**Background**

A firm that rents production equipment to electronics and appliance assemblers wants a desktop automatic screw tightening machine. Its units go out for a few weeks at a time. They are set up by strangers, knocked in handling and reset for another product. One operator tends each machine and must be able to load one assembly while another is being worked on.

**Goals**

- Pick up M3 cross-recess pan-head screws, up to 12 mm long, from loose stock. Some are non-magnetic stainless steel.
- Tighten with up to 0.95 N m peak, and finish a screw every 4 s.
- Reach screw points over 120 x 250 mm of each assembly, 25 to 90 mm above its mounting surface.
- Return to a taught point within 0.1 mm.
- Move at 600 mm/s horizontally and 500 mm/s vertically.
- Carry 10 kg at each loading place, fixture included, and 5 kg on the vertical axis.

**Constraints**

- 300 machines a year.
- At most 1,100 mm wide, 1,000 mm deep and 950 mm high, with every axis anywhere in its travel. At most 110 kg.
- 220 V single phase, at most 750 W. Shop air at 0.4 to 0.6 MPa through an 8 mm tube.
- Fixtures locate on two 8 mm pins and are held by M5 screws.
- Emergency stop to IEC 60204-1, stop category 1. The vertical axis must not fall when power is lost.
- Indoor benches, with cardboard dust and the odd dropped screw.
- The maker is a machinery builder with its own machining, sheet-metal, welding, finishing and assembly shops. Outside suppliers provide castings, mouldings, profiles, springs, ground parts, circuit boards and standard drives.

The designer's answer:

**What four seconds a screw allows**

A 12 mm M3 screw needs 24 turns, or 0.5 s at 3,000 rpm. I allow 0.2 s more for the final torque, 0.7 s for picking up, and 0.65 s for the vertical moves. That leaves about 2 s for travel between the screw supply and the work.

This settles where the screw presenter stands. Outside one table, it would be about 670 mm from the far edge of the other. At 600 mm/s the round trip takes 2.3 s and the cycle 4.4 s. Between the tables, the longest trip is 300 mm, the round trip 1.1 s and the cycle about 3.2 s. The presenter goes in the middle.

**Tables that come out to the operator**

One wide table with two fixtures would move under the operator's hands while the head works. Two tables with their own drives avoid that: one waits while the other feeds the head.

The head could instead travel front to back on a moving bridge over fixed tables. The bridge would take the 4.2 kg beam, its columns, the cross motor and the head with it, and would need a driven guide at each side. A loaded table is only about 12.4 kg. So the bridge stands still, the head moves in X and Z, and each table moves in Y.

Each table is 146 x 364 mm. With the controller stopping 5 mm short of the buffers, the bit reaches 140 x 307 mm of it. The last 57 mm at the rear only supports the fixture.

**A bridge that stays put**

The beam is a hollow 6063 extrusion, 104 mm high and 840 mm long. The moving head is about 6.6 kg, or 11.6 kg with the 5 kg payload. At mid-span it sags 114 x 840³ / (48 x 69,000 x 2.4 million) = 0.01 mm.

Sideways sway matters more. The X motor can push 199 N. With their feet held rigidly, two columns joined by a stiff beam give about 2,200 N/mm between bolt groups, so the bridge moves at least 0.09 mm during hard acceleration. It must settle before the screw enters, which the first machine has to show.

If all 11.6 kg hung at the bit, 135 mm ahead of the beam's seat, the X rails, 68 mm apart, would each see 114 x 135 / 68 = 226 N. An emergency stop of Z, at 801 N, makes it about 1,600 N. Each rail's two 12 mm guide blocks take that, at some 3,900 N static apiece.

**Belts along the bench, a screw for the lift**

X and both Y axes share one belt module. A 20-tooth pulley of 3 mm pitch gives 60 mm a turn, so 600 mm/s needs only 600 rpm. A 20 mm lead screw would need 1,800 rpm, where a stepper has less torque left.

- **Y:** the 1.2 N m motor gives 75 N rated at speed. That accelerates 12.4 kg at 6 m/s², reaching full speed in 0.1 s.
- **X:** the 2 N m motor gives 126 N rated, or 10.9 m/s² with 11.6 kg.
- **Belt ends:** ten teeth in a slotted clamp carry the X motor's holding pull of 209 N at 209 / (10 x 9 x 1.2) = 1.9 MPa.
- **Overrun:** a loaded table carries ½ x 12.4 x 0.6² = 2.2 J into two polyurethane buffers. I estimate 4 mm of squeeze, to be tested. The end block's nose is 5 mm away and shields the wheel.

Z has to hold weight and push, so it gets a 12 mm ball screw of 20 mm lead at 1,500 rpm. The slide with payload weighs 68 N against 200 N rated. Holding it takes 68 x 0.02 / 2π = 0.22 N m, and the power-off brake holds 1.5 N m.

The payload hangs from four M4 threads under the stop plate at the slide's foot. The slide's face lies behind the driver and its sides run up into the cover, so threads there would be out of reach. These are blind, so that a long screw cannot lift the driver. At the Z motor's peak of 330 N, 5 kg pulls with 330 x 5 / 6.9 = 239 N. Hung at the bit, 50 mm ahead of the plate's rear edge, it would load two M3 screws, 4 mm from that edge, with 239 x 50 / (2 x 4) = 1,490 N each. Four screws halve this to about 750 N, against some 2,000 N of preload. An emergency stop on the way down is harder: the brake adds 1.5 x 2π / 0.02 = 471 N to the motor's 330 N, so 5 kg pulls with up to 801 x 5 / 6.9 = 580 N, and each screw takes 580 x 50 / (4 x 4) = 1,810 N. The rotor and ball screw take up part of it, but an assumed preload only a tenth higher is no proof. The joint needs class 12.9 screws at a set torque, or a deeper seat.

**Holding a stainless screw**

A magnetised bit would drop stainless screws, so the nozzle uses vacuum. At 0.08 MPa its 4.8 mm bore alone holds with 1.4 N, against a screw weight near 0.01 N. A cone in the mouth seats the head. A sintered bush runs 0.07 mm larger than the bit and serves as the seal, so there is no rubber ring to wear.

**Pressing without crushing**

A driver fixed to Z would turn every height error into force. Instead, driver and nozzle each float 15 mm on their own block of one 9 mm rail. With Z at home the head cover stops the driver after 8 mm, but no screw is driven there. The driver spring has 0.84 N/mm and is shortened by 27 to 42 mm. With the driver's 8 N weight, the bit presses with about 31 to 43 N. The nozzle spring gives only 4 to 6 N.

A 100 W servo drives the bit directly: 0.32 N m rated, 0.95 N m peak. A hardened 2 mm cross pin drives the half-moon shank. At the flat's edge it sees 0.95 / 0.0019 = 500 N, or about 160 MPa in shear. The set screw only keeps the bit in.

**Profiles, plates and sheet**

Three hundred machines justify extrusion dies for side members, columns, column covers, beam and Y modules, but not moulds or castings for the frame. Each profile is sawn, then machined at its seats, joints and openings. One milled channel gives both rails their shoulders.

Most head parts are 6061 milled from plate or block, with lips left standing against the guide blocks. Paired dowels use one hole and one slot, so hole spacing may scatter. Console, head cover, beam box and rear cover are 1.5 mm DC01, laser cut, bent and painted, with 0.4 mm of play at the console's sides. The nozzle is turned 304 and the spindle turned 303.

Motors, drives, guides, ball screw, belts, bearings, presenter, controls and air parts are bought.

**Feeding a moving head**

Cables rise inside the right column, run in a box behind the beam and reach the head through a chain. A distribution block in the head gives valve, brake, Z sensor and vacuum switch a socket each. Servo leads and the vacuum tube hang in loops beside the cover, long enough for the full stroke.

The mushroom button signals all five drives to brake and closes the Z brake at once. The contactor drops 0.2 s later. With the 75 N left at full speed, a loaded table needs 12.4 x 0.6 / 75 = 0.1 s to stop, so a delay of 0.1 s would leave no margin.

**Building it and getting back in**

The frame comes first, then right column, beam with its X module, and left column. The wiring tray slides in, and the Z axis, built aside, is dowelled on. Every lead is landed on the tray from above before the deck closes it. The Y modules, presenter, console and rear cover follow.

In service, the head opens from its left panel and one set screw frees the bit. To tension a belt, the strip or cover over its idler slides out endways and the axle screw is loosened. The draw screw is then reached through the left column under its cover (X), or with the front end plate off (Y). The breaker resets from outside.

**Against the brief**

- **Screws up to 12 mm, stainless included:** met. An M3 x 20 would strike the presenter's sensors with Z at home.
- **0.95 N m:** not shown. The servo's peak only equals the need, with no reserve for bearing drag or tolerance. A stronger servo has to be chosen; the coupling's rating is to be confirmed.
- **4 s a screw:** about 3.2 s calculated; to be tested.
- **120 x 250 mm field:** met, 140 x 307 mm.
- **25 to 90 mm height:** met for screws in the open. The bit comes down to 14 mm, and the raised nozzle is 126 mm above the table. Over a 90 mm point, a 12 mm screw leaves 24 mm for the fixture's base. Close beside a screw, the tube fitting needs room from 15 mm above the nozzle's mouth, and the nozzle holder from 40 mm.
- **0.1 mm return:** to be tested. One encoder count is 60 / 4,000 = 0.015 mm.
- **600 and 500 mm/s; 10 kg and 5 kg:** speeds and 10 kg met by the drive figures above. The 5 kg, on the threads under the Z slide's stop plate, stays open until that plate's screws are settled. Its bracket must keep clear of the servo leads and the vacuum tube on the right.
- **Size:** met without the guards. It is 939 x 872 x 830 mm, and about 970 mm wide when the tube loop swings past the right column.
- **Mass:** estimated below 110 kg without the guards; to be weighed with them.
- **750 W:** met. The supplies deliver 350 + 108 = 458 W at most, or about 540 W from the mains at 85% efficiency.
- **Air and fixtures:** met, with an 8 mm inlet, 8 mm pins and M5 holes. The vacuum at 0.4 MPa is to be tested.
- **Stop category 1:** designed in; to be tested. **Z held without power:** met.
- **300 a year:** not shown. That is about six a week; the shop hours for each machine have to be worked out.
- **Dust:** to be tested. Fixed strips are the only seal over the belts and rails; there are no bellows.
- **Dropped screws:** missed. The 9 mm slots under the Y covers' edges and the 11.5 mm gap behind the X strip's top edge can let an M3 screw in, and need brush strips.
- **Knocks in handling:** not answered yet. Lifting points and transport locks for X and Y aren't in the model and must be added.

Other weak spots remain to be mended. A sideways crash of the nozzle can dent its guide block, so its holder needs a joint that gives way first. The far ends of travel have buffers but no switches, which must be fitted. The pins sit in a different pattern on each table, so a fixture needs a third hole to fit both. One pin must move; its hole is there. 
One more I count as missed: the moving head and tables have no guard, so each site needs its own risk assessment. Before release the machine itself needs fixed guards, with an interlocked door for refilling the presenter and one at each loading place that holds its table still while open. A moving partition must then shut that place off from the head, with the tube loop drawn in to clear it, all within the size and mass limits. How the partition passes a moving table, where the loop then hangs, and what the guards add in size and mass have still to be worked out. The model has the wide tube loop, and lacks the guards, the doors and the partition.

design.py (build123d, millimetres) builds the pieces and their assembly, and ends with product, the parts list, where each made piece names the folder of its shop programs. Its other words: bodies: what moves as one, the first standing still; joins: how the copies of a body hold; joints: a tree, each at 0 in the pose drawn; stops: copies that meet at the end of a range; loops: pins that close a linkage; couples: gears, screws, belts and cables; springs: their two ends; cables: drawn only; order: each copy with the way it comes from, and how far; show: about six seconds of the product at work; along: threaded on before the wire is fixed; carries: the load of its use; yearly: how many are made in a year; spec: the ratings, loads, sizes and flows of such a product; drives: what moves each axis; tools: tool points with their payload. Part 1 of 5:

FILE: design.py
"""Desktop screw-driving robot: a bridge with X and Z over two Y tables, a vacuum screwdriver and a screw presenter."""

import math
from functools import cache

from build123d import *


# ---------------------------------------------------------------- sizes
SHEET, BEND_R, COVER_PLAY = 1.5, 1.5, 0.4  # covers; the play takes their paint and the scatter of bending
PITCH = {3: 0.5, 4: 0.7, 5: 0.8, 6: 1.0, 8: 1.25}  # ISO coarse threads
CLEAR = {3: 3.4, 4: 4.5, 5: 5.5, 6: 6.6, 8: 9.0}
SINK = {3: 6.0, 4: 7.5, 5: 9.0}  # counterbores for cap screws
LEAD_IN, PILOT_PLAY = 0.5, 0.05  # spigots and shanks are so much under their holes
SEAT_GRIP, JOURNAL_GRIP = 0.014, 0.006  # ball bearings: seats N7, journals k5
SLOT_PLAY = 0.5  # in the head, a second dowel's slot is so much longer than wide
CLINCH_HOLE, CLINCH_BODY = {3: 4.2, 4: 5.4}, {3: (6.3, 1.5), 4: (7.9, 2)}  # self-clinching nuts give thin sheet its threads


def grid(xs, ys):
    return [(x, y) for x in xs for y in ys]


def pair(v, middle=0):
    return (middle - v, middle + v)


def row(count, pitch, middle=0):
    return [middle + (k - (count - 1) / 2) * pitch for k in range(count)]


# Base. x = 0 in the middle, y = 0 at the console's rear edge, z = 0 on the bench.
FOOT_H, FOOT_X, FOOT_Y = 15, 372, (50, 620)  # feet
BASE_HALF, BASE_FRONT, BASE_REAR, DECK_Z = 420, -12, 684, 174
SIDE_WALL, SIDE_TOP_W, SIDE_FOOT_W = 8, 24, 86  # inside of the section
GROOVE_Z, GROOVE_W, GROOVE_DEEP, GROOVE_BACK, TOP_GROOVE = (38, 156), 10, 6, 14, (-18, -12, 2)
DECK_T, DECK_HALF = 6, 395.5
BAR_W, BAR_H, BAR_Y, BAR_BOLTS, BAR_WASHER_T = 45, 25, (22.5, 440, 661.5), pair(11), 0.6
BAR_HALF = BASE_HALF - GROOVE_BACK
BAR_TAPS, BAR_TAP_Y = (-368, -310, -90, 90, 310, 368), -12.5
DECK_SCREWS = [(x, y + BAR_TAP_Y) for x, y in grid(BAR_TAPS, BAR_Y)]
PAN_HALF, PAN_SCREW_X = 350, 342  # floor and tray
FLOOR_SCREW_Y, TRAY_SCREW_Y = (10, 336, 662), (50, 530)
TRAY_T, TRAY_Y, TRAY_L, TRAY_LIP = 2, 290, 520, 20
TRAY_Z = FOOT_H + SIDE_WALL
RATING_AT, RATING_SIZE, RATING_SCREWS = (89, 98), (126, 84, 1), grid(pair(57), pair(36))
REAR_Y, REAR_LIP, REAR_LIP_Z, REAR_SCREWS = BASE_REAR + BEND_R, 24, 36, {4: grid((675,), (54, 167)), 3: grid((666,), (70, 138))}
INLET_AT, BREAKER_AT, FAN_AT, REGULATOR_AT, AIR_HOLE_AT, EARTH_AT = (-60, 80), (-165, 90), (60, 80), (180, 90), (128, 97), (-120, 60)  # rear face
SIDE_EARTH = (450, GROOVE_Z[0])
DECK_EARTH, FLOOR_EARTH, TRAY_EARTH, CONSOLE_EARTH = (60, 615), (-20, 600), (-20, 370), (20, -45)  # earth studs
INLET_SCREWS, FAN_SCREWS, REGULATOR_SCREWS = [(-20, 0), (20, 0)], grid(pair(35.75), pair(35.75)), [(-14, 34), (14, 34)]
BREAKER_FACE, BREAKER_DEEP, BREAKER_SCREWS = 30, 55, grid((0,), pair(26))

# Electrical tray: place, length, width, height of each unit
UNITS = {
    "Motor supply-1": (-205, 460, 215, 115, 30),
    "Control supply-1": (-245, 320, 129, 97, 30),
    "Motion controller-1": (-20, 130, 160, 100, 28),
    "Servo drive-1": (20, 280, 150, 110, 45),
    **{f"Stepper drive-{k + 1}": (235, y, 118, 75, 34) for k, y in enumerate(row(4, 90, 225))},
}
UNIT_EAR, TERMINAL_PITCH = 6, 12
UNIT_SCREWS = [(x + dx, y) for x, y, length, *_ in UNITS.values() for dx in pair(length / 2 + UNIT_EAR)]
DIN_AT, DIN_L, DIN_SCREWS = (80, 500), 290, pair(135)  # every terminal lies clear of the cross bars
DIN_UNITS = {"Earth terminals-1": (-100, 44, 40), "Mains terminals-1": (-55, 42, 40), "Contactor-1": (-9, 45, 70), "Motor terminals-1": (48, 66, 40), "Safety relay-1": (105, 45, 75)}
BOARD_AT, BOARD_SIZE, BOARD_HOLES, STANDOFF_H = (-225, 130), (150, 100, 1.6), grid(pair(70), pair(45)) + grid((0,), pair(30)), 10
BOARD_PLUGS = {"supply": (-54, 42), "presenter": (-20, 42), "controller": (30, 42), "head": (-52, -42), "X home": (-19, -42), "Y1 home": (-5, -42),
               "Y2 home": (9, -42), "Y1 start": (22, -42), "Y2 start": (33, -42), "mode": (44, -42), "pause": (55, -42)}

# Console
CONSOLE_Y, KNEE_Z, LEAN, CORNER_R = -132, 38, 35, 45
CONSOLE_HALF = BASE_HALF + COVER_PLAY + SHEET
BROW_Y = CONSOLE_Y + (DECK_Z - KNEE_Z) * math.tan(math.radians(LEAN))
FACE = Plane((0, CONSOLE_Y, KNEE_Z), (1, 0, 0), (0, -math.cos(math.radians(LEAN)), math.sin(math.radians(LEAN))))  # inside of the sloping face
SCREEN_AT, SCREEN_SIZE, SCREEN_CUT = (0, 83), (200, 146), (192, 138)  # 7-inch panel cut-out
BUTTONS = {"Y1 start": (-272, 94), "mode": (-156, 94), "Y2 start": (156, 94), "pause": (272, 94), "reset": (342, 64)}
STOP_AT, BUTTON_HOLE = (342, 114), 22.3  # IEC 60947-5-1 mounting hole
RECESS_X, RECESS_DEEP, SOCKET_Z = (80, 294), 10, 26.5
USB_X, USB_SCREWS, ROCKER_X = (126, 194), pair(14), 258
CONSOLE_SCREW_Y, CONSOLE_TOP_X, CONSOLE_SIDE_Z = -6, (-335, -115, 115, 335), (52, 139)

# Columns, about their own middle line
COLUMN_Y, COLUMN_D, COLUMN_TOP = 511, 92, 684
COLUMN_W, COLUMN_BULGE, COLUMN_WALL, COLUMN_LEG, COLUMN_SKIN, CAP_T = 33, 16, 12, 8, 2, 2
COLUMN_BOLTS, COLUMN_DOWELS = grid(pair(21), (62, 132)), [(-21, 84), (-21, 110)]
COLUMN_SLOT, COLUMN_SLOT_DEEP = (6, 8), 9  # for the second dowel of each pair
LEAD_WAY, TUBE_WAY, CABLE_WAY, CABLE_WAY_Y, CABLE_WAY_Z = 7, 9, 28, 21, (97, 578)  # holes for grommets
THROAT = 14  # open slots let covers come off past their cables
COLUMN_COVER_SCREWS, COLUMN_LAND, COLUMN_HOLE_Z = grid(pair(24), (72, 640)), 44, 620
COLUMN_FLUTES, CROWN_FLUTES, CAP_SCREWS, TIE_Z = row(7, 4, 17), row(6, 6), [(18, 0), (18, -42)], 465

# Belt modules: x along the travel
SEAT_T, RAIL_Y, GRIP = 6, 34, 4.7
MGN12 = dict(w=12, h=8, pitch=25, under=3.5, block=(35, 27, 13), gap=3, holes=grid(pair(7.5), pair(10)), thread=3.5)
MGN9 = dict(w=9, h=6.5, pitch=20, under=3, block=(40, 20, 10), gap=2, holes=grid(pair(8), pair(7.5)), thread=3)  # the long block, H
BLOCK_L, BLOCK_W, BLOCK_H = MGN12["block"]
RAIL_HOLE = 3.5  # for M3, in MGN9 and MGN12 rails
SHOULDER_W, SHOULDER_H, RAIL_OVER = 4, 1.5, 6  # each rail lies against a milled shoulder, and runs on past the travel
CHANNEL_HALF = RAIL_Y + MGN12["w"] / 2
MOTOR_SQUARE, MOTOR_PILOT, MOTOR_HOLES = 57, 38.1, grid(pair(23.57), pair(23.57))  # NEMA 23 face
X_STEPPER, Y_STEPPER, Z_STEPPER = (76,), (56,), (56, 26)  # length of the motor, and of its brake
SHAFT_L, KEY_W, KEY_R, HUB_SCREW_Z, PULLEY_BEARING = 25, 3, 5.2, -1.2, (8, 16, 5)  # keyed shaft; a 688 carries its outer end
PULLEY_BEARING_Z = SHAFT_L - SEAT_T - PULLEY_BEARING[2]
TEETH, TOOTH_PITCH, PULLEY_R, BELT_T, BELT_W, BELT_Z, IDLER_H = 20, 3, 9.2, 1.2, 9, 3, 15  # HTD 3M: a back of 1.2, and teeth of 1.2
CLAMP_L, CLAMP_X, CLAMP_Y, CLAMP_SCREWS, TOOTH_D = 32, pair(17), (-2, 19.5), [(-9, 15.5), (9, 3)], 1.8
CLAMP_TEETH = grid(row(10, TOOTH_PITCH), (PULLEY_R + TOOTH_D / 2 - BELT_T,))
# End blocks, about the wheel's place, with x toward the saddle
END_HALF, END_H, END_FACE, NOSE_X, NOSE_HALF, TUNNEL_HALF, END_SCREWS, END_GRIP = 39.5, 22, 6, 13, 18, 13.5, grid((-3,), pair(25)), 14.5
MOTOR_BACK, IDLER_BACK, IDLER_WALL, IDLER_X, AXLE_SEAT = -14, -29.5, 6, -2, 19.5
TAKE_UP, DRAW_Z, DRAW_SINK = 3, 4.5, 3  # the idler's travel: one tooth of the belt, and its stretch
IDLER_SLIDE_X, IDLER_SLIDE_W, IDLER_SLIDE_T, IDLER_WINDOW = (-21, 5), 12.8, 5.5, (-26, 10, 13)
BUFFER_D, BUFFER_L, BUFFER_STUD, BUFFERS = 10, 12, 8, grid(pair(34), (17.5,))  # a pair gives 4 under a loaded table at full speed, and the nose is 5 away
SENSOR_Y, SENSOR_SCREW, SENSOR_WAY, FLAG_SCREWS, FLAG_T = -16, -10, -30, pair(6), 4
X_SADDLE_L, Y_SADDLE_L = 124, 204


def belt_axis(travel, saddle, **more):
    """The travel ends on the buffers; the controller stops 5 short of them."""
    room = saddle / 2 + BUFFER_L + END_FACE
    return dict(range=travel, tail=travel[0] - room, idler=travel[0] - room + IDLER_X, motor=travel[1] + room, **more)


X_AXIS = belt_axis((-305, 305), X_SADDLE_L, blocks=pair(44), home=300, holes=29)
Y_AXIS = belt_axis((-100, 220), Y_SADDLE_L, blocks=pair(62), home=-95, holes=19)

# Y modules and tables
Y_X, Y_Y, Y_ENDS, Y_HALF, Y_TOP, Y_WALL, Y_END_T = 233, 258, (-250, 397), 60, 27, 2.5, 5
Y_SADDLE_HALF, Y_SADDLE_T, CHEEK_W, CHEEK_Z, Y_GAP = 72, 6, 9, (4, 35), 1.5  # the gap outlasts the bow of the extrusions
Y_LIP, Y_BAND = BLOCK_H + Y_SADDLE_T + Y_GAP, (44, 0.4)
Y_PAD, Y_DOWELS, TABLE_DOWELS, TABLE_DOWEL_DEEP = (50, 0.5), [(-180, 0), (280, 0)], [(-56, 67.5), (56, -67.5)], 7  # the pad is stock under the saddle
Y_BOLTS, Y_BODY_PORTS, Y_COVER_PORTS = grid((-200, 125, 368), pair(52.5)), grid(pair(46), (-SEAT_T / 2,)), grid(pair(54), ((Y_LIP + Y_TOP) / 2,))
TABLE_SIZE, TABLE_X, TABLE_SCREWS = (364, 146, 10), 58, grid(row(4, 56), pair(67.5))
PIN_HOLES, PIN_D, PIN_H, PIN_SHANK = grid((5, 116), pair(58)), 8, 13, 6
FIXTURE_HOLES = grid(row(6, 50, 64), pair(25)) + grid((214,), row(3, 50))

# Beam
BEAM_Y, BEAM_Z, BEAM_HALF, BEAM_BACK, BEAM_WALL, BEAM_LIP, BEAM_BOSS = 481, 633, 52, 35, 5, BLOCK_H - Y_GAP, 16
BEAM_BOLTS, BEAM_DOWELS = grid(pair(43), (-7, -20)), grid(pair(45), (-29,))
STRIP_L, STRIP_H, STRIP_T, STRIP_Z, STRIP_SPACER, STRIP_SCREWS = 888, 80, 3, 23, 7, grid(pair(437), pair(22))
X_SADDLE_T, EAR_L, EAR_T, EAR_Z, EAR_SCREWS, EAR_DOWELS = 8, 64, 10, 28, grid(pair(25), pair(47)), grid((0,), pair(47))
BOX_Y, BOX_REAR, BOX_Z, BOX_HALF, BOX_LAP = BEAM_Y + BEAM_BACK, 634, (552, BEAM_Z + BEAM_HALF + SHEET), 450, 16
BOX_SCREW_X, BOX_TOP_Y, BOX_UNDER_Y, BOX_ANGLE_Z = (-370, -85, 85, 370), 508, 529, 589

# Head: heights above the bench with Z at home
PLATE_Y, PLATE_T, PLATE_HALF, PLATE_Z = 443, 10, 33.5, (467, 730)
SCREW_Y, SCREW_LEAD, NUT_D, NUT_SCREWS = 409, 20, 22, pair(16)
Z_RANGE, Z_RAIL, Z_RAIL_HOLES, Z_BLOCKS, Z_HOME, Z_SENSOR_X = (-115, 1), (467, 656), 8, (600.5, 635.5), 637, -22
Z_FOOT, BEARING_BLOCK, CAP_H, MOTOR_PLATE = (467, 477), (657, 675), 5, (716, 724)
MOUNTS = {"z foot": (Z_FOOT, 21.5, 28.5), "z bearing block": (BEARING_BLOCK, 12, 4.5), "z motor plate": (MOTOR_PLATE, 12, 4.5)}  # heights, and x of screws and dowels
CAP_BOLTS, CAP_GAP, LOCKNUT_H = grid(pair(13), pair(12)), 0.3, 6.5  # the outer rings stand proud, so that the cap clamps them
THRUST_BEARING, FOOT_BEARING, SPINDLE_BEARING = (8, 22, 7), (6, 15, 5), (8, 16, 5)  # 708A, 696, 688: bore, outside, width
CARRIER_T, CARRIER_Z, HOUSING_Z, SLIDE_HALF, HOUSING_X, TONGUE_HALF = 6, (583, 653), (595, 642), 29, pair(23.5), 14.5
HOUSING_DOWELS, HOUSING_BOLTS, SLIDE_BOLTS = grid(HOUSING_X, (601,)), grid(HOUSING_X, (612,)), grid(HOUSING_X, (623, 636))
LIP_W, LIP_H = 2, 2  # a milled lip lies against the datum edge of each guide block
SLIDE_Y, SLIDE_T, SLIDE_Z, FLOAT, FLOAT_RAIL, FLOAT_RAIL_HOLES, FLOAT_BLOCKS = 388, 8, 480, 15, (481, 598), 6, (501.5, 561.5)
FLOAT_Y, ARM_T, ARM_SINK = SLIDE_Y - MGN9["block"][2], 8, 2.7
SPRING_X, SPRING_Y, SPRING_BAR_Z, SPRING_BAR_X, STOP_T, STOP_SCREWS, STOP_BOLT_L = 19, 383, (602, 614), pair(9), 8, pair(10) + pair(24), 40
LOAD_TAPS, LOAD_TAP_DEEP = grid(pair(22), (19, 29)), 4.5  # M4, from the bit's axis; blind, so that no screw reaches the driver
ROD_D, ROD_L = 5, 130  # both springs run on ground steel
BIT_Y, DRIVER_Z, DRIVER_T, DRIVER_H, DRIVER_BOLTS, YOKE_X, YOKE_DOWELS = 346, 489, 8, 45, grid(pair(16.5), pair(15)), pair(18), pair(25.5)
SERVO_SQUARE, SERVO_L, SERVO_PILOT, SERVO_HOLES = 40, 86, 30, [(-16.26, 16.26), (16.26, -16.26)]  # 40 mm servo face, bolt circle 46
DRIVER_PILOT, DRIVER_PILOT_L, BEARING_SPACER, BEARING_PLAY, DRIVER_NECK, DRIVER_ROOM = 22, 6, 5, 0.1, 14, 34.5
SPINDLE_Z, BEARINGS_L = DRIVER_Z - DRIVER_PILOT_L, 2 * SPINDLE_BEARING[2] + BEARING_SPACER
CHUCK_D, CHUCK_L, BIT_D, BIT_L, BIT_SEAT = 11, 33, 4, 120, 24
BIT_FLAT, BIT_FLAT_L, BIT_GROOVE, DRIVE_PIN_D = 0.4, 7, (3, 13, 17), 2  # 4 mm half-moon shank; groove: diameter, from and to, behind the end
DRIVE_PIN_GRIP = 0.025  # the hardened drive pin is of the oversize series, tight in its reamed hole
BIT_Z = SPINDLE_Z - CHUCK_L + BIT_SEAT - BIT_L
HOLDER_Z, HOLDER_HALF, HOLDER_T, LUG_T, LUG_SCREWS = (391, 522), 12, 11, 3, pair(8)
SPINDLE_D, SPINDLE_L, CLIP_GROOVE, SPACER_D, SPACER_H = 8, 25, (6, BEARINGS_L, BEARINGS_L + 0.8), (8.2, 12), 5.5  # groove: diameter, from, to
FLAT_DEEP, FLAT_Z = 0.5, 17  # flats for set screws
NOZZLE_Z, NOZZLE_D, NOZZLE_L, NOZZLE_BORE, NOZZLE_PORT, NOZZLE_PILOT = 351, 14, 57, 4.8, 20, 11
PORT_FACE, PORT_FACE_W, BUSH = 6, 10, (6, 10)
NOZZLE_THREAD, NOZZLE_RELIEF, MOUTH, SEAT_ANGLE = (10, 1), (8.4, 49, 50.5), (5.7, 1.6), 118
COVER_HALF, COVER_Y, COVER_Z, COVER_R, COVER_LAP, HOOD_Y, HOOD_Z = 35, 367.5, (497, 830), 4, 20, 560, 728
COVER_SCREW_Z, LAP_SCREWS, SHELF_T, SHELF_SCREWS, HOOD_SCREW_Y = (508, 548, 662), grid((381.5,), (520, 790)), 6, pair(24), (523, 549)
EJECTOR_AT, EJECTOR_SCREWS, EJECTOR_PORTS, EXHAUST_AT = (19, 564), [(-33, -6), (-33, 6)], [(3, -5), (9, 5)], (4, -11, -37)
VALVE_AT, VALVE_SCREWS, TERMINALS_AT, SWITCH_AT, FILTER_AT, FILTER_SCREWS = (-8, 490), [(-17, 0), (17, 0)], (0, 542), (470, 803), (472, 772), pair(14)

# Cable chain, 15 x 25 inside
LINKS, LINK_P, LINK_H, LINK_W, BEND_LINKS, CHAIN_Y = 31, 20, 20, 35, 8, 536
CHAIN_START, CHAIN_END, CHAIN_SCREWS, BRACKET_T = (0, BOX_Z[1] + LINK_H / 2), (90, 787), grid((-17,), pair(7)), 3

# Presenter stand, about its own middle
STAND_Y, STAND_T, STAND_BASE, STAND_TOP, POST_D, POST_L, POST_TAP = 436, 10, (140, 210), (136, 216), 20, 57, (5, 14)
POSTS, STAND_BOLTS, CRADLE_BOLTS, PRESENTER_BOLTS = grid(pair(38), pair(39)), grid(pair(62), pair(95)), grid(pair(40), (98,)), [(0, -75), (0, 70)]
PRESENTER_W, PRESENTER_Y, PRESENTER_H, CRADLE_T = 120, (-100, 88), (73, 147), 2
PICK_SETTING = 6  # the cradle slides so far, to bring the pick-up point under the bit

UP, DOWN, LEFT, RIGHT, FRONT, REAR = (0, 0, 1), (0, 0, -1), (-1, 0, 0), (1, 0, 0), (0, -1, 0), (0, 1, 0)
CUT = Mode.SUBTRACT


# ---------------------------------------------------------------- sketches and features
def outline(*corners):
    """A polygon; a corner's third number is its radius."""
    turning = sum(a[0] * b[1] - a[1] * b[0] for a, b in zip(corners, corners[1:] + corners[:1]))
    with BuildSketch() as sketch:
        Polygon(*[c[:2] for c in (corners if turning > 0 else corners[::-1])], align=None)
        for x, y, *radius in corners:
            if radius and radius[0]:
                fillet(sketch.vertices().sort_by_distance((x, y, 0))[0], radius[0])
    return sketch.sketch


def mirrored(*half):
    """An outline from its right half."""
    return outline(*half, *[(-x, *rest) for x, *rest in half[::-1]])


def rect(x0, x1, y0, y1, radius=0):
    return outline((x0, y0, radius), (x1, y0, radius), (x1, y1, radius), (x0, y1, radius))


def windows(centres, w, h, radius=0):
    """Rectangles, or slots if the radius is half the smaller side."""
    with BuildSketch() as sketch:
        with Locations(*centres):
            if 2 * radius >= min(w, h):
                SlotOverall(max(w, h), min(w, h), rotation=0 if w > h else 90)
            elif radius:
                RectangleRounded(w, h, radius)
            else:
                Rectangle(w, h)
    return sketch.sketch


def folded(points, t=SHEET, r=BEND_R):
    """The section of a bent sheet, which lies to the left of the line through the points."""
    ways = [(Vector(*b) - Vector(*a)).normalized() for a, b in zip(points, points[1:])]
    near, far = [], []
    for point, before, after in zip(points, ways[:1] + ways, ways + ways[-1:]):
        shift = Vector(-before.Y - after.Y, before.X + after.X) * (t / (1 + before.dot(after)))
        turn = before.cross(after).Z
        radii = (0, 0) if abs(turn) < 1e-6 else (r + t, r) if turn > 0 else (r, r + t)
        near.append((*point, radii[0]))
        far.append((point[0] + shift.X, point[1] + shift.Y, radii[1]))
    return outline(*near, *far[::-1])


def along_z(sketch, z0, z1, mode=Mode.ADD, plane=Plane.XY):
    extrude(plane.offset(z0) * sketch, z1 - z0, dir=plane.z_dir, mode=mode)


def along_x(sketch, x0, x1, mode=Mode.ADD):
    """Extrudes a sketch in (y, z)."""
    along_z(sketch, x0, x1, mode, Plane.YZ)


def along_y(sketch, y0, y1, mode=Mode.ADD):
    """Extrudes a sketch in (x, z)."""
    along_z(sketch, -y1, -y0, mode, Plane.XZ)


def block(x0, x1, y0, y1, z0, z1, mode=Mode.ADD):
    with Locations(((x0 + x1) / 2, (y0 + y1) / 2, (z0 + z1) / 2)):
        Box(x1 - x0, y1 - y0, z1 - z0, mode=mode)


def turned(*profile, mode=Mode.ADD):
    """Revolves a half section in (radius, z)."""
    revolve(Plane.XZ * outline(*profile), Axis.Z, mode=mode)


def at_z(points, z):
    return [(x, y, z) for x, y in points]


def at_x(points, x):
    return [(x, y, z) for y, z in points]


def at_y(points, y):
    return [(x, y, z) for x, z in points]


def shifted(points, by):
    return [tuple(a + b for a, b in zip(p, by)) for p in points]


def facing(points, way):
    return Locations(*[Plane(p, z_dir=way).location for p in points])


def boss(points, way, d, length, mode=Mode.ADD):
    with facing(points, way):
        Cylinder(d / 2, length, align=(Align.CENTER, Align.CENTER, Align.MIN), mode=mode)


def drill(points, way, d, depth):
    boss(points, way, d, depth, CUT)


def countersink(points, way, d, outer):
    with facing(points, way):
        Cone(outer / 2, d / 2, (outer - d) / 2, align=(Align.CENTER, Align.CENTER, Align.MIN), mode=CUT)


def bore(points, way, d, depth):
    """A fitted hole with its lead-in."""
    drill(points, way, d, depth)
    countersink(points, way, d, d + 2 * LEAD_IN)


def hole_and_slot(points, z, way, d, depth):
    """For two dowels side by side: the left one places the piece, and the right one only sets its direction."""
    bore(at_z(points[:1], z), way, d, depth)
    along_z(windows(points[1:], d + SLOT_PLAY, d, d / 2), *sorted((z, z + way[2] * depth)), CUT)


def tap(points, way, size, depth):
    """A blind thread, drilled three pitches deeper."""
    drill(points, way, size, depth)
    drill(points, way, size - PITCH[size], depth + 3 * PITCH[size])


def counterbore(points, way, size, depth, sink):
    drill(points, way, CLEAR[size], depth)
    drill(points, way, SINK[size], sink)


def hexagon(flats, z0, z1, mode=Mode.ADD):
    corner = flats / math.sqrt(3)
    along_z(outline(*[(corner * math.cos(k * math.pi / 3), corner * math.sin(k * math.pi / 3)) for k in range(6)]), z0, z1, mode)


ORIGIN = [(0, 0, 0)]


# ---------------------------------------------------------------- base
def side_member(cable_way):
    """An extruded channel with two grooves; x = 0 on its outer face."""
    (low, high), half, pad = GROOVE_Z, GROOVE_W / 2, GROOVE_W / 2 + 5
    under = DECK_Z - DECK_T
    with BuildPart() as part:
        along_y(outline((0, FOOT_H, 1), (0, low - half), (-GROOVE_DEEP, low - half), (-GROOVE_DEEP, low + half), (0, low + half),
                        (0, high - half), (-GROOVE_DEEP, high - half), (-GROOVE_DEEP, high + half), (0, high + half), (0, DECK_Z, 3),
                        (-SIDE_TOP_W, DECK_Z, 1), (-SIDE_TOP_W, under), (-GROOVE_BACK, under), (-GROOVE_BACK, under - BAR_H, 1),
                        (-SIDE_WALL, under - BAR_H, 2), (-SIDE_WALL, low + pad, 2), (-GROOVE_BACK, low + pad, 1), (-GROOVE_BACK, TRAY_Z, 3),
                        (-SIDE_FOOT_W, TRAY_Z, 1), (-SIDE_FOOT_W, FOOT_H, 1)), BASE_FRONT, BASE_REAR)
        block(*TOP_GROOVE[:2], BASE_FRONT, BASE_REAR, DECK_Z - TOP_GROOVE[2], DECK_Z, CUT)
        drill(at_x([SIDE_EARTH], -GROOVE_DEEP), LEFT, CLEAR[4], GROOVE_BACK - GROOVE_DEEP)
        drill([(-GROOVE_DEEP, y + dy, high) for y, dy in grid(BAR_Y, BAR_BOLTS)], LEFT, CLEAR[5], GROOVE_BACK - GROOVE_DEEP)
        drill(at_x(shifted(COLUMN_BOLTS, (COLUMN_Y, 0)), 0), LEFT, CLEAR[8], SIDE_WALL)
        bore(at_x(shifted(COLUMN_DOWELS, (COLUMN_Y, 0)), 0), LEFT, 6, SIDE_WALL)
        drill(at_x(grid((CONSOLE_SCREW_Y,), CONSOLE_SIDE_Z), 0), LEFT, 3, SIDE_WALL)
        tap(at_x(REAR_SCREWS[4][1:], 0), LEFT, 4, 8)
        drill(at_x(REAR_SCREWS[4][:1], 0), LEFT, 4, SIDE_WALL)
        drill(at_x(REAR_SCREWS[3], 0), LEFT, 3, SIDE_WALL)
        drill([(FOOT_X - BASE_HALF, y, FOOT_H) for y in FOOT_Y], UP, 8, SIDE_WALL)
        drill([(PAN_SCREW_X - BASE_HALF, y, FOOT_H) for y in FLOOR_SCREW_Y + TRAY_SCREW_Y], UP, 4, SIDE_WALL)
        if cable_way:
            drill([(0, COLUMN_Y + CABLE_WAY_Y, CABLE_WAY_Z[0])], LEFT, CABLE_WAY, SIDE_WALL)
            drill(at_x(shifted(RATING_SCREWS, RATING_AT), 0), LEFT, 3, SIDE_WALL)
    return part.part


def make_right_side_member():
    return side_member(cable_way=True)


def make_left_side_member():
    return mirror(side_member(cable_way=False), Plane.YZ)


def make_cross_bar():
    """z = 0 on top, under the deck."""
    with BuildPart() as part:
        block(-BAR_HALF, BAR_HALF, -BAR_W / 2, BAR_W / 2, -BAR_H, 0)
        for x, way in ((-BAR_HALF, RIGHT), (BAR_HALF, LEFT)):
            tap([(x, y, GROOVE_Z[1] - DECK_Z + DECK_T) for y in BAR_BOLTS], way, 5, 14)
        tap(at_z(grid(BAR_TAPS, (BAR_TAP_Y,)), 0), DOWN, 4, 10)
    return part.part


def on_deck(points):
    """Points of both Y modules as they fall on the deck."""
    return [(x - across, Y_Y + along) for x in pair(Y_X) for along, across in points]


PRESENTER_WAY = (0, STAND_Y + 135)


def make_deck():
    """z = 0 on top."""
    with BuildPart() as part:
        block(-DECK_HALF, DECK_HALF, BASE_FRONT, BASE_REAR, -DECK_T, 0)
        along_z(windows(on_deck([(Y_AXIS["motor"], 0)]), 66, 66, 8), -DECK_T, 0, CUT)
        drill(at_z(DECK_SCREWS + [DECK_EARTH], 0), DOWN, CLEAR[4], DECK_T)
        countersink(at_z(DECK_SCREWS + [DECK_EARTH], 0), DOWN, CLEAR[4], 9)
        bore(at_z(on_deck(Y_DOWELS), 0), DOWN, 4, DECK_T)
        drill(at_z(on_deck(Y_BOLTS) + shifted(STAND_BOLTS, (0, STAND_Y)), 0), DOWN, 5, DECK_T)
        drill(at_z(grid(CONSOLE_TOP_X, (CONSOLE_SCREW_Y,)), 0), DOWN, 3, DECK_T)
        drill(at_z(on_deck([(Y_AXIS["home"] + SENSOR_WAY, SENSOR_Y)]) + [PRESENTER_WAY], 0), DOWN, TUBE_WAY, DECK_T)
    return part.part


def make_floor():
    with BuildPart() as part:
        along_z(rect(-PAN_HALF, PAN_HALF, BASE_FRONT, BASE_REAR, 3), 0, SHEET)
        drill(at_z(grid(pair(PAN_SCREW_X), FLOOR_SCREW_Y) + [FLOOR_EARTH], 0), UP, CLEAR[4], SHEET)
        along_z(windows(grid(row(20, 12), (15,)), 4, 30, 2), 0, SHEET, CUT)  # air intake
    return part.part


def make_tray():
    front, rear = pair(TRAY_L / 2, TRAY_Y)
    with BuildPart() as part:
        along_x(folded([(front, TRAY_LIP), (front, 0), (rear, 0), (rear, TRAY_LIP)], TRAY_T, TRAY_T), -PAN_HALF, PAN_HALF)
        drill(at_z(grid(pair(PAN_SCREW_X), TRAY_SCREW_Y) + [TRAY_EARTH], 0), UP, CLEAR[4], TRAY_T)
        drill(at_z(UNIT_SCREWS + shifted(grid(DIN_SCREWS, (0,)), DIN_AT), 0), UP, CLINCH_HOLE[4], TRAY_T)
        drill(at_z(shifted(BOARD_HOLES, BOARD_AT), 0), UP, CLINCH_HOLE[3], TRAY_T)  # self-clinching standoffs
    return part.part


def make_rear_cover():
    """y = 0 on its inner face."""
    w = CONSOLE_HALF
    with BuildPart() as part:
        along_z(folded([(w, -REAR_LIP), (w, SHEET), (-w, SHEET), (-w, -REAR_LIP)]), FOOT_H, DECK_Z)
        along_y(windows(grid(pair(w), (FOOT_H,)), 2 * (2 * SHEET + BEND_R), 2 * (REAR_LIP_Z - FOOT_H)), -REAR_LIP, SHEET, CUT)
        fillet(part.edges().filter_by(Axis.X).group_by(Axis.Y)[0], 3)
        for x, way in ((-w, RIGHT), (w, LEFT)):
            for size, points in REAR_SCREWS.items():
                drill(at_x(shifted(points, (-REAR_Y, 0)), x), way, CLEAR[size], SHEET)
        along_y(windows([BREAKER_AT], BREAKER_FACE + 1, BREAKER_FACE + 1, 1), 0, SHEET, CUT)
        drill(at_y(shifted(BREAKER_SCREWS, BREAKER_AT), 0), REAR, CLEAR[3], SHEET)
        along_y(windows([INLET_AT], 28.5, 48, 2), 0, SHEET, CUT)  # IEC 60320 C14 inlet
        along_y(windows(shifted(grid(row(9, 7), (0,)), FAN_AT), 4, 60, 2), 0, SHEET, CUT)
        drill(at_y(shifted(INLET_SCREWS, INLET_AT) + shifted(REGULATOR_SCREWS, REGULATOR_AT), 0), REAR, CLINCH_HOLE[3], SHEET)
        drill(at_y(shifted(FAN_SCREWS, FAN_AT) + [EARTH_AT], 0), REAR, CLEAR[4], SHEET)
        drill(at_y([AIR_HOLE_AT], 0), REAR, TUBE_WAY, SHEET)
    return part.part


def make_rating_plate():
    w, h, t = RATING_SIZE
    with BuildPart() as part:
        along_z(windows([(0, 0)], w, h, 2), 0, t)
        drill(at_z(RATING_SCREWS, 0), UP, CLEAR[3], t)
    return part.part


# ---------------------------------------------------------------- console: five sheets, TIG welded and ground flush
def make_console_face():
    rise = CORNER_R / math.sin(math.radians(LEAN))
    with BuildSketch() as corners:  # the slope meets the round corners in quarter ellipses
        with Locations(*grid(pair(CONSOLE_HALF - CORNER_R / 2), (rise / 2,))):
            Rectangle(CORNER_R, rise)
        with Locations(*grid(pair(CONSOLE_HALF - CORNER_R), (rise,))):
            Ellipse(CORNER_R, rise, mode=CUT)
    with BuildPart() as part:
        along_x(folded([(CONSOLE_Y, KNEE_Z), (BROW_Y, DECK_Z), (0, DECK_Z)]), -CONSOLE_HALF, CONSOLE_HALF)
        along_z(corners.sketch, -1, SHEET + 1, CUT, FACE)
        along_z(windows([SCREEN_AT], *SCREEN_CUT, 1), -1, SHEET + 1, CUT, FACE)
        drill([FACE.from_local_coords(p) for p in [*BUTTONS.values(), STOP_AT]], FACE.z_dir, BUTTON_HOLE, SHEET)
        drill(at_z(grid(CONSOLE_TOP_X, (CONSOLE_SCREW_Y,)), DECK_Z), UP, CLEAR[3], SHEET)
    return part.part


def skirt(start):
    """The console's wall from x = start round the right corner; its top edge follows the sloping face."""
    centre = Vector(CONSOLE_HALF - CORNER_R, CONSOLE_Y + CORNER_R)
    top = lambda turn: KNEE_Z + CORNER_R * (1 - math.cos(turn)) / math.tan(math.radians(LEAN))
    above = [Plane(centre, (math.sin(a), -math.cos(a), 0), (-math.cos(a), -math.sin(a), 0)) * rect(CORNER_R - 5, CORNER_R + 5, top(a), DECK_Z + 20)
             for a in [k * math.pi / 24 for k in range(13)]]
    with BuildPart() as part:
        along_z(folded([(start, CONSOLE_Y), (CONSOLE_HALF, CONSOLE_Y), (CONSOLE_HALF, 0)], r=CORNER_R - SHEET), FOOT_H, DECK_Z)
        block(start, centre.X, CONSOLE_Y - 1, CONSOLE_Y + 3, KNEE_Z, DECK_Z, CUT)
        loft(above, mode=CUT)
        along_x(outline((centre.Y, top(math.pi / 2)), (BROW_Y, DECK_Z, BEND_R), (0, DECK_Z), (0, DECK_Z + 5), (centre.Y, DECK_Z + 5)), BASE_HALF - 1, CONSOLE_HALF + 1, CUT)
        drill(at_x(grid((CONSOLE_SCREW_Y,), CONSOLE_SIDE_Z), CONSOLE_HALF), LEFT, CLEAR[3], SHEET)
    return part.part


def make_right_skirt():
    return skirt(RECESS_X[1])


def make_left_skirt():
    return mirror(skirt(-RECESS_X[0]), Plane.YZ)


def make_socket_plate():
    """It rises behind the face, and shuts the recess off from the rocker's terminals."""
    left, right = RECESS_X
    back, run = CONSOLE_Y + RECESS_DEEP, 6
    top = KNEE_Z + run / math.tan(math.radians(LEAN))
    with BuildPart() as part:
        along_z(folded([(right, CONSOLE_Y), (right, back + SHEET), (left, back + SHEET), (left, CONSOLE_Y)]), FOOT_H, top)
        along_x(outline((CONSOLE_Y, KNEE_Z), (CONSOLE_Y + run, top), (CONSOLE_Y, top)), left, right, CUT)
        along_y(windows(grid(USB_X, (SOCKET_Z,)), 15, 8, 0.8), back, back + SHEET, CUT)  # USB A panel sockets
        drill([(x + dx, back, SOCKET_Z) for x, dx in grid(USB_X, USB_SCREWS)], REAR, CLEAR[3], SHEET)
        along_y(windows([(ROCKER_X, SOCKET_Z)], 19.2, 13), back, back + SHEET, CUT)  # KCD1 rocker
    return part.part


def make_console_floor():
    front, back, r = CONSOLE_Y + SHEET, CONSOLE_Y + RECESS_DEEP + SHEET, CORNER_R - SHEET
    (left, right), w = RECESS_X, CONSOLE_HALF - SHEET
    with BuildPart() as part:
        along_z(outline((-w, BASE_FRONT), (-w, front, r), (left, front), (left, back, 3), (right, back, 3), (right, front), (w, front, r), (w, BASE_FRONT)), 0, SHEET)
        drill(at_z([CONSOLE_EARTH], 0), UP, CLEAR[4], SHEET)
    return part.part


# ---------------------------------------------------------------- bridge
def column_outline(inset=0.0, out=0.0):
    """Everything within the column's bulged cover; x = 0 against the base."""
    half = COLUMN_D / 2
    radius = (half**2 + COLUMN_BULGE**2) / (2 * COLUMN_BULGE)
    with BuildSketch() as sketch:
        with Locations((COLUMN_W + COLUMN_BULGE - radius, 0)):
            Circle(radius - inset + out)
        with Locations((COLUMN_W - out, 0)):
            Rectangle(2 * COLUMN_W, COLUMN_D + 2 * out, mode=Mode.INTERSECT)
    return sketch.sketch


def beam_end(points):
    """Points of the beam's end as they fall on a column."""
    return [(BEAM_Y - depth - COLUMN_Y, BEAM_Z + across) for across, depth in points]


def column_slots():
    """The upper dowel of the foot and the lower one of the beam only set a direction."""
    return windows(COLUMN_DOWELS[1:] + beam_end(BEAM_DOWELS[:1]), *COLUMN_SLOT, COLUMN_SLOT[0] / 2)


def column(cable_way):
    half, inner, rib = COLUMN_D / 2, COLUMN_D / 2 - COLUMN_LEG, COLUMN_LEG / 2
    tip = COLUMN_W + COLUMN_BULGE - COLUMN_SKIN - 1
    with BuildPart() as part:
        along_z(outline((0, -half, 1), (COLUMN_W, -half), (COLUMN_W, -inner), (COLUMN_WALL, -inner, 1), (COLUMN_WALL, -rib, 1), (tip, -rib),
                        (tip, rib), (COLUMN_WALL, rib, 1), (COLUMN_WALL, inner, 1), (COLUMN_W, inner), (COLUMN_W, half), (0, half, 1)), FOOT_H, COLUMN_TOP)
        along_z(windows(grid(COLUMN_FLUTES, pair(half)), 1.5, 1), FOOT_H, COLUMN_TOP, CUT)
        drill(at_x(COLUMN_BOLTS, 0), RIGHT, 8, COLUMN_WALL)
        bore(at_x(COLUMN_DOWELS[:1], 0), RIGHT, 6, COLUMN_WALL)
        drill(at_x(beam_end(BEAM_BOLTS), 0), RIGHT, CLEAR[6], COLUMN_WALL)
        bore(at_x(beam_end(BEAM_DOWELS[1:]), 0), RIGHT, 6, 9)
        along_x(column_slots(), 0, COLUMN_SLOT_DEEP, CUT)
        drill([(x - BASE_HALF, -half, BEAM_Z + z) for x, z in STRIP_SCREWS if x > 0], REAR, 4, COLUMN_LEG)
        drill(at_x(COLUMN_COVER_SCREWS, 0), RIGHT, 3, COLUMN_WALL)
        tap(at_z(CAP_SCREWS, COLUMN_TOP), DOWN, 3, 8)
        if cable_way:
            drill(at_x(grid((CABLE_WAY_Y,), CABLE_WAY_Z), 0), RIGHT, CABLE_WAY, COLUMN_WALL)
        else:
            drill(at_x(beam_end([(0, DRAW_Z)]), 0), RIGHT, CLEAR[4], COLUMN_WALL)  # a key reaches the X belt's draw screw
    return part.part


def make_right_column():
    return column(cable_way=True)


def make_left_column():
    return mirror(column(cable_way=False), Plane.YZ)


def make_column_cover():
    """Its screws sit on two flat lands, over standoffs."""
    crown, under = COLUMN_W + COLUMN_BULGE, COLUMN_LAND - COLUMN_SKIN
    with BuildSketch() as section:
        add(column_outline())
        add(column_outline(COLUMN_SKIN) + rect(0, COLUMN_W, -COLUMN_D, COLUMN_D), mode=CUT)
        add(rect(crown - COLUMN_SKIN - 1, crown - 1, -5, 5))  # bears on the column's rib
        add(windows(grid((COLUMN_LAND - 0.5,), pair(23)), COLUMN_SKIN + 1, 8))
        add(windows(grid((COLUMN_LAND + 2,), pair(25)), 4, 8) + windows(grid((under - 2,), pair(24)), 4, 8), mode=CUT)
        add(windows(grid((crown,), CROWN_FLUTES), 10, 1.2) - column_outline(0.4), mode=CUT)
    with BuildPart() as part:
        along_z(section.sketch, FOOT_H, COLUMN_TOP)
        drill(at_x(COLUMN_COVER_SCREWS, COLUMN_LAND), LEFT, CLEAR[3], COLUMN_SKIN)
        drill([(crown, 0, COLUMN_HOLE_Z)], LEFT, CLEAR[3], COLUMN_SKIN + 1)
    return part.part


def make_column_cap():
    """The left one lies the other way up."""
    with BuildPart() as part:
        along_z(column_outline(), 0, CAP_T)
        drill(at_z(CAP_SCREWS, 0), UP, CLEAR[3], CAP_T)
    return part.part


def rail_length(axis):
    (low, high), (first, last) = axis["range"], axis["blocks"]
    return high + last - low - first + BLOCK_L + 2 * RAIL_OVER


def rail_screws(axis):
    """Every second hole of both rails."""
    return grid(row(axis["holes"], MGN12["pitch"], sum(axis["range"]) / 2)[::2], pair(RAIL_Y))


def at_ends(axis, points):
    """Points of the idler's end block, and of the motor's, which faces it."""
    return [(axis["tail"] + x, y) for x, y in points], [(axis["motor"] - x, -y) for x, y in points]


def idler_window(axis):
    back, front, w = IDLER_WINDOW
    return rect(axis["tail"] + back, axis["tail"] + front, -w / 2, w / 2, 3)


def seat_stock(x0, x1):
    """The floor is extruded higher than the rail seat."""
    block(x0, x1, *pair(CHANNEL_HALF + SHOULDER_W), 0, SHOULDER_H)


def channel(x0, x1, half=CHANNEL_HALF):
    """A cut that runs out at both ends."""
    return rect(x0 - 10, x1 + 10, -half, half, 9)


def module_seat(axis, x0, x1):
    """Every belt module's seat: one cut gives the floor and both shoulders."""
    along_z(channel(x0, x1), 0, SHOULDER_H, CUT)
    drill(at_z(rail_screws(axis) + [(axis["home"] + SENSOR_SCREW, SENSOR_Y)], 0), DOWN, 3, SEAT_T)
    drill(at_z(shifted(MOTOR_HOLES, (axis["motor"], 0)), 0), DOWN, CLEAR[4], SEAT_T)
    drill([(axis["motor"], 0, 0)], DOWN, MOTOR_PILOT, SEAT_T)
    drill(at_z(sum(at_ends(axis, END_SCREWS), []), 0), DOWN, 5, SEAT_T)
    along_z(idler_window(axis), -SEAT_T, 0, CUT)
    drill([(axis["home"] + SENSOR_WAY, SENSOR_Y, 0)], DOWN, LEAD_WAY, SEAT_T)


def beam_extrusion():
    void = BEAM_HALF - BEAM_BOSS + 2
    with BuildPart() as part:
        along_x(mirrored((BEAM_HALF, -BEAM_BACK), (BEAM_HALF, BEAM_LIP, 1), (BEAM_HALF - 3.5, BEAM_LIP, 1), (BEAM_HALF - 3.5, 0, 0.5)), -BASE_HALF, BASE_HALF)
        along_x(rect(-void, void, BEAM_WALL - BEAM_BACK, -SEAT_T, 1), -BASE_HALF, BASE_HALF, CUT)
        seat_stock(-BASE_HALF, BASE_HALF)
    return part.part


def make_beam():
    with BuildPart() as part:
        add(beam_extrusion())
        along_z(windows([(X_AXIS["motor"], 0)], 62, 62, 5), -BEAM_BACK, BEAM_WALL + 1 - BEAM_BACK, CUT)
        module_seat(X_AXIS, -BASE_HALF, BASE_HALF)
        drill([(X_AXIS["home"] + SENSOR_WAY, SENSOR_Y, -BEAM_BACK)], UP, LEAD_WAY, BEAM_WALL)
        for x, way in ((-BASE_HALF, RIGHT), (BASE_HALF, LEFT)):
            tap(at_x(BEAM_BOLTS, x), way, 6, 15)
            bore(at_x(BEAM_DOWELS, x), way, 6, 9)
        tap([(x, BEAM_HALF, BEAM_Y - BOX_TOP_Y) for x in BOX_SCREW_X], FRONT, 4, 8)
        tap([(x, BOX_ANGLE_Z - BEAM_Z, -BEAM_BACK) for x in BOX_SCREW_X], UP, 4, 8)
    return part.part


def make_beam_strip():
    with BuildPart() as part:
        along_x(rect(-STRIP_H / 2, STRIP_H / 2, 0, STRIP_T, 1), -STRIP_L / 2, STRIP_L / 2)
        along_x(windows(grid(row(5, 4.5), (STRIP_T,)), 1.2, 1), -STRIP_L / 2, STRIP_L / 2, CUT)
        drill(at_z(STRIP_SCREWS, 0), UP, CLEAR[4], STRIP_T)
    return part.part


BOX_PLACE = Pos(0, BOX_Y, BOX_Z[0])
BOX_D, BOX_H, BOX_STEP = BOX_REAR - BOX_Y, BOX_Z[1] - BOX_Z[0], COLUMN_Y + COLUMN_D / 2 + 0.5 - BOX_Y
CHAIN_WAY_X = CHAIN_START[0] - 50


def make_beam_box():
    """Origin at its lower front edge."""
    with BuildPart() as part:
        along_x(folded([(0, 0), (BOX_D, 0), (BOX_D, BOX_H), (-BOX_LAP, BOX_H)]), -BOX_HALF, BOX_HALF)
        for x in pair(BASE_HALF + 19.5):  # clears the columns
            block(x - 20, x + 20, -BOX_LAP, BOX_STEP, 0, BOX_H, CUT)
        drill(at_z(grid(BOX_SCREW_X, (BOX_TOP_Y - BOX_Y,)), BOX_H), DOWN, CLEAR[4], SHEET)
        drill(at_z(grid(BOX_SCREW_X, (BOX_UNDER_Y - BOX_Y,)), 0), UP, CLEAR[3], SHEET)
        drill(at_z(shifted(CHAIN_SCREWS, (CHAIN_START[0], CHAIN_Y - BOX_Y)), BOX_H), DOWN, CLINCH_HOLE[3], SHEET)
        drill([(CHAIN_WAY_X, CHAIN_Y - BOX_Y, BOX_H)], DOWN, CABLE_WAY, SHEET)
        block(*pair(THROAT / 2, CHAIN_WAY_X), -BOX_LAP, CHAIN_Y - BOX_Y, BOX_H - SHEET, BOX_H, CUT)
    return part.part


def make_box_end():
    """Tack welded into the box."""
    with BuildPart() as part:
        along_x(outline((BOX_STEP, SHEET), (BOX_D - SHEET, SHEET, BEND_R), (BOX_D - SHEET, BOX_H - SHEET, BEND_R), (BOX_STEP, BOX_H - SHEET)), -SHEET / 2, SHEET / 2)
    return part.part


def make_box_angle():
    with BuildPart() as part:
        along_x(folded([(0, BOX_ANGLE_Z - BOX_Z[0] + 8), (0, SHEET), (21, SHEET)]), 0.5 - BASE_HALF, BASE_HALF - 0.5)
        drill(at_y(grid(BOX_SCREW_X, (BOX_ANGLE_Z - BOX_Z[0],)), 0), REAR, CLEAR[4], SHEET)
        drill(at_z(grid(BOX_SCREW_X, (BOX_UNDER_Y - BOX_Y,)), SHEET), UP, CLINCH_HOLE[3], SHEET)
    return part.part


# ---------------------------------------------------------------- belt modules
def block_screws(axis):
    return [p for centre in grid(axis["blocks"], pair(RAIL_Y)) for p in shifted(MGN12["holes"], centre)]


def clamp_screws():
    return [p for x in CLAMP_X for p in shifted(CLAMP_SCREWS, (x, 0))]


def saddle_holes(axis, t):
    """For the blocks, the flag and the belt clamps."""
    counterbore(at_z(block_screws(axis) + grid(FLAG_SCREWS, (SENSOR_Y,)) + clamp_screws(), BLOCK_H + t), DOWN, 3, t, t - GRIP)


def make_x_saddle():
    """Its ears reach round the cover strip."""
    with BuildPart() as part:
        along_z(windows([(0, 0)], X_SADDLE_L, 2 * BEAM_HALF), BLOCK_H, BLOCK_H + X_SADDLE_T)
        along_z(windows(grid((0,), pair(BEAM_HALF - EAR_T / 2)), EAR_L, EAR_T), BLOCK_H, EAR_Z)
        saddle_holes(X_AXIS, X_SADDLE_T)
        drill(at_z(EAR_SCREWS, EAR_Z), DOWN, 5, EAR_Z - BLOCK_H)
        bore(at_z(EAR_DOWELS, EAR_Z), DOWN, 4, 9)
    return part.part


def make_belt_clamp():
    """The belt's end is pushed edgewise into the toothed slot, which is as wide as its back; the saddle shuts it and ties its jaws."""
    with BuildPart() as part:
        block(-CLAMP_L / 2, CLAMP_L / 2, *CLAMP_Y, 1, BLOCK_H)
        block(-CLAMP_L / 2, CLAMP_L / 2, PULLEY_R, PULLEY_R + BELT_T, BELT_Z, BLOCK_H, CUT)
        drill(at_z(CLAMP_TEETH, BLOCK_H), DOWN, TOOTH_D, BLOCK_H - BELT_Z)
        tap(at_z(CLAMP_SCREWS, BLOCK_H), DOWN, 3, 7)
    return part.part


def tunnel(back):
    """The room for a wheel and its belt, open toward the saddle."""
    return rect(back, NOSE_X + 10, -TUNNEL_HALF, TUNNEL_HALF, 4.5)


def end_block(back, tunnel_back):
    """It bridges a wheel and carries two buffers; its nose keeps the saddle off the wheel."""
    half = [(back, END_HALF, 2), (END_FACE, END_HALF), (END_FACE, NOSE_HALF, 4.5), (NOSE_X, NOSE_HALF, 1)]
    along_z(outline(*half, *[(x, -y, *r) for x, y, *r in half[::-1]]), 0, END_H)
    along_z(tunnel(tunnel_back), 0, IDLER_H, CUT)
    counterbore(at_z(END_SCREWS, END_H), DOWN, 5, END_H, END_H - END_GRIP)
    tap(at_x(BUFFERS, END_FACE), LEFT, 4, BUFFER_STUD + 1)


def make_motor_block():
    """Its bearing slides over the shaft's end, and takes the belt's pull off the motor's."""
    with BuildPart() as part:
        end_block(MOTOR_BACK, MOTOR_BACK - 10)
        bore([(0, 0, IDLER_H)], UP, PULLEY_BEARING[1] - SEAT_GRIP, PULLEY_BEARING_Z + PULLEY_BEARING[2] - IDLER_H)
        drill([(0, 0, IDLER_H)], UP, 13, END_H - IDLER_H)
    return part.part


def make_idler_block():
    """A screw through its back wall draws the idler; the axle screw then clamps it to the roof."""
    with BuildPart() as part:
        end_block(IDLER_BACK, IDLER_BACK + IDLER_WALL)
        along_z(windows([(IDLER_X, 0)], 10.5 + TAKE_UP, 10.5, 5.25), AXLE_SEAT, END_H, CUT)
        along_z(windows([(IDLER_X, 0)], CLEAR[5] + TAKE_UP, CLEAR[5], CLEAR[5] / 2), IDLER_H, END_H, CUT)
        counterbore([(IDLER_BACK, 0, DRAW_Z)], RIGHT, 3, IDLER_WALL, DRAW_SINK)
    return part.part

def make_idler_slide():
    """Its foot runs in the seat's window and is the nut of the idler's axle."""
    (back, front), t = IDLER_SLIDE_X, IDLER_SLIDE_T
    with BuildPart() as part:
        along_y(outline((back, -t), (front, -t), (front, 0), (back + t, 0, 3.5), (back + t, 2 * DRAW_Z), (back, 2 * DRAW_Z)), *pair(IDLER_SLIDE_W / 2))
        drill([(IDLER_X, 0, 0)], DOWN, 5, t)
        drill([(back, 0, DRAW_Z)], RIGHT, 3, t)
    return part.part


def make_home_flag():
    with BuildPart() as part:
        along_z(windows([(0, 0)], 20, 7, 1), -FLAG_T, 0)
        drill(at_z(grid(FLAG_SCREWS, (0,)), 0), DOWN, 3, FLAG_T)
    return part.part


def y_body_extrusion():
    with BuildPart() as part:
        along_x(mirrored((Y_HALF, -SEAT_T, 0.5), (Y_HALF, BLOCK_H - Y_GAP, 0.5), (Y_HALF - Y_WALL, BLOCK_H - Y_GAP, 0.5), (Y_HALF - Y_WALL, 0, 0.5)), *Y_ENDS)
        along_x(windows(grid(pair(Y_HALF), (-2, 5)), 1, 1.5), *Y_ENDS, CUT)  # lines along the sides
        seat_stock(*Y_ENDS)
    return part.part


def dowel_slot():
    """The rear dowel only sets the module's direction."""
    return windows(Y_DOWELS[1:], 6, 4, 2)


def make_y_body():
    with BuildPart() as part:
        add(y_body_extrusion())
        module_seat(Y_AXIS, *Y_ENDS)
        bore(at_z(Y_DOWELS[:1], 0), DOWN, 4, SEAT_T)
        along_z(dowel_slot(), -SEAT_T, 0, CUT)
        drill(at_z(Y_BOLTS, 0), DOWN, CLEAR[5], SEAT_T)
        for x, way in zip(Y_ENDS, (RIGHT, LEFT)):
            tap(at_x(Y_BODY_PORTS, x), way, 3, 8)
    return part.part


def make_y_cover():
    with BuildPart() as part:
        along_x(mirrored((Y_HALF, Y_TOP, 1), (Y_HALF, Y_LIP, 0.5), (Y_HALF - 10, Y_LIP, 0.5), (Y_HALF - 10, Y_TOP - Y_WALL, 2)), *Y_ENDS)
        block(*Y_ENDS, *pair(Y_BAND[0] / 2), Y_TOP - Y_BAND[1], Y_TOP, CUT)
        for x, way in zip(Y_ENDS, (RIGHT, LEFT)):
            tap(at_x(Y_COVER_PORTS, x), way, 3, 8)
    return part.part


def make_y_end_plate():
    with BuildPart() as part:
        along_x(rect(-Y_HALF, Y_HALF, -SEAT_T, Y_TOP, 1), 0, Y_END_T)
        drill(at_x(Y_BODY_PORTS + Y_COVER_PORTS, 0), RIGHT, CLEAR[3], Y_END_T)
    return part.part


def y_saddle_extrusion():
    (low, high), w, inner = CHEEK_Z, Y_SADDLE_HALF, Y_SADDLE_HALF - CHEEK_W
    with BuildPart() as part:
        along_x(mirrored((Y_HALF + Y_GAP, BLOCK_H), (Y_HALF + Y_GAP, low, 1), (w, low, 1), (w, high), (inner, high), (inner, BLOCK_H + Y_SADDLE_T, 1)), *pair(Y_SADDLE_L / 2))
        block(*pair(Y_SADDLE_L / 2), *pair(Y_PAD[0]), BLOCK_H - Y_PAD[1], BLOCK_H)
    return part.part


def make_y_saddle():
    """Its cheeks rise round the cover and carry the table; the pad is milled off for the blocks."""
    high, w = CHEEK_Z[1], Y_SADDLE_HALF
    with BuildPart() as part:
        add(y_saddle_extrusion())
        along_z(channel(*pair(Y_SADDLE_L / 2), Y_PAD[0]), 0, BLOCK_H, CUT)
        bore(at_z(TABLE_DOWELS, high), DOWN, 4, 11)
        saddle_holes(Y_AXIS, Y_SADDLE_T)
        tap(at_z(TABLE_SCREWS, high), DOWN, 4, 9)
        for y, way in ((-w, REAR), (w, FRONT)):
            tap(at_y([(-5, 14), (14, 14)], y), way, 3, 6)  # spare threads
    return part.part


def table_slot():
    """The second dowel only sets the table's direction: its slot points at the first."""
    (x0, y0), (x1, y1) = TABLE_DOWELS
    return Pos(x1, y1) * Rot(0, 0, math.degrees(math.atan2(y1 - y0, x1 - x0))) * windows([(0, 0)], 6, 4, 2)


def make_table():
    """z = 0 underneath, over the saddle's middle."""
    length, width, t = TABLE_SIZE
    with BuildPart() as part:
        along_z(windows([(TABLE_X, 0)], length, width, 2), 0, t)
        counterbore(at_z(TABLE_SCREWS, t), DOWN, 4, t, 4.5)
        bore(at_z(PIN_HOLES, t), DOWN, PIN_SHANK, t)
        bore(at_z(TABLE_DOWELS[:1], 0), UP, 4, TABLE_DOWEL_DEEP)
        along_z(table_slot(), 0, TABLE_DOWEL_DEEP, CUT)
        drill(at_z(FIXTURE_HOLES, t), DOWN, 5, t)
    return part.part


def make_locating_pin():
    r, shank = PIN_D / 2, PIN_SHANK / 2 + 0.015
    with BuildPart() as part:
        turned((0, -8), (shank - LEAD_IN, -8), (shank, LEAD_IN - 8), (shank, 0), (r, 0), (r, PIN_H - 1), (r - 1, PIN_H), (0, PIN_H))
    return part.part


# ---------------------------------------------------------------- Z axis. Upright plates lie in (x, height over the beam's middle), z to the front
def up(points):
    return [(x, z - BEAM_Z) for x, z in points]


def middle(span):
    return sum(span) / 2


Z_RAIL_SCREWS = grid((0,), row(Z_RAIL_HOLES, MGN12["pitch"], middle(Z_RAIL)))
Z_BLOCK_SCREWS = [(x, z + dz) for z in Z_BLOCKS for dz, x in MGN12["holes"]]
MOUNT_SCREWS, MOUNT_DOWELS = [{name: grid(pair(sizes[k]), (middle(sizes[0]),)) for name, sizes in MOUNTS.items()} for k in (1, 2)]
FLOAT_RAIL_SCREWS = grid((0,), row(FLOAT_RAIL_HOLES, MGN9["pitch"], middle(FLOAT_RAIL)))
SPRING_BAR_SCREWS = grid(SPRING_BAR_X, (middle(SPRING_BAR_Z),))
MOUNT_BACK = PLATE_Y - SCREW_Y


def float_screws(k):
    return [(x, FLOAT_BLOCKS[k] + dz) for dz, x in MGN9["holes"]]


def lip(width, low, high):
    """On the back of an upright plate, left of a guide block."""
    block(-width / 2 - LIP_W, -width / 2, low - BEAM_Z, high - BEAM_Z, -LIP_H, 0)
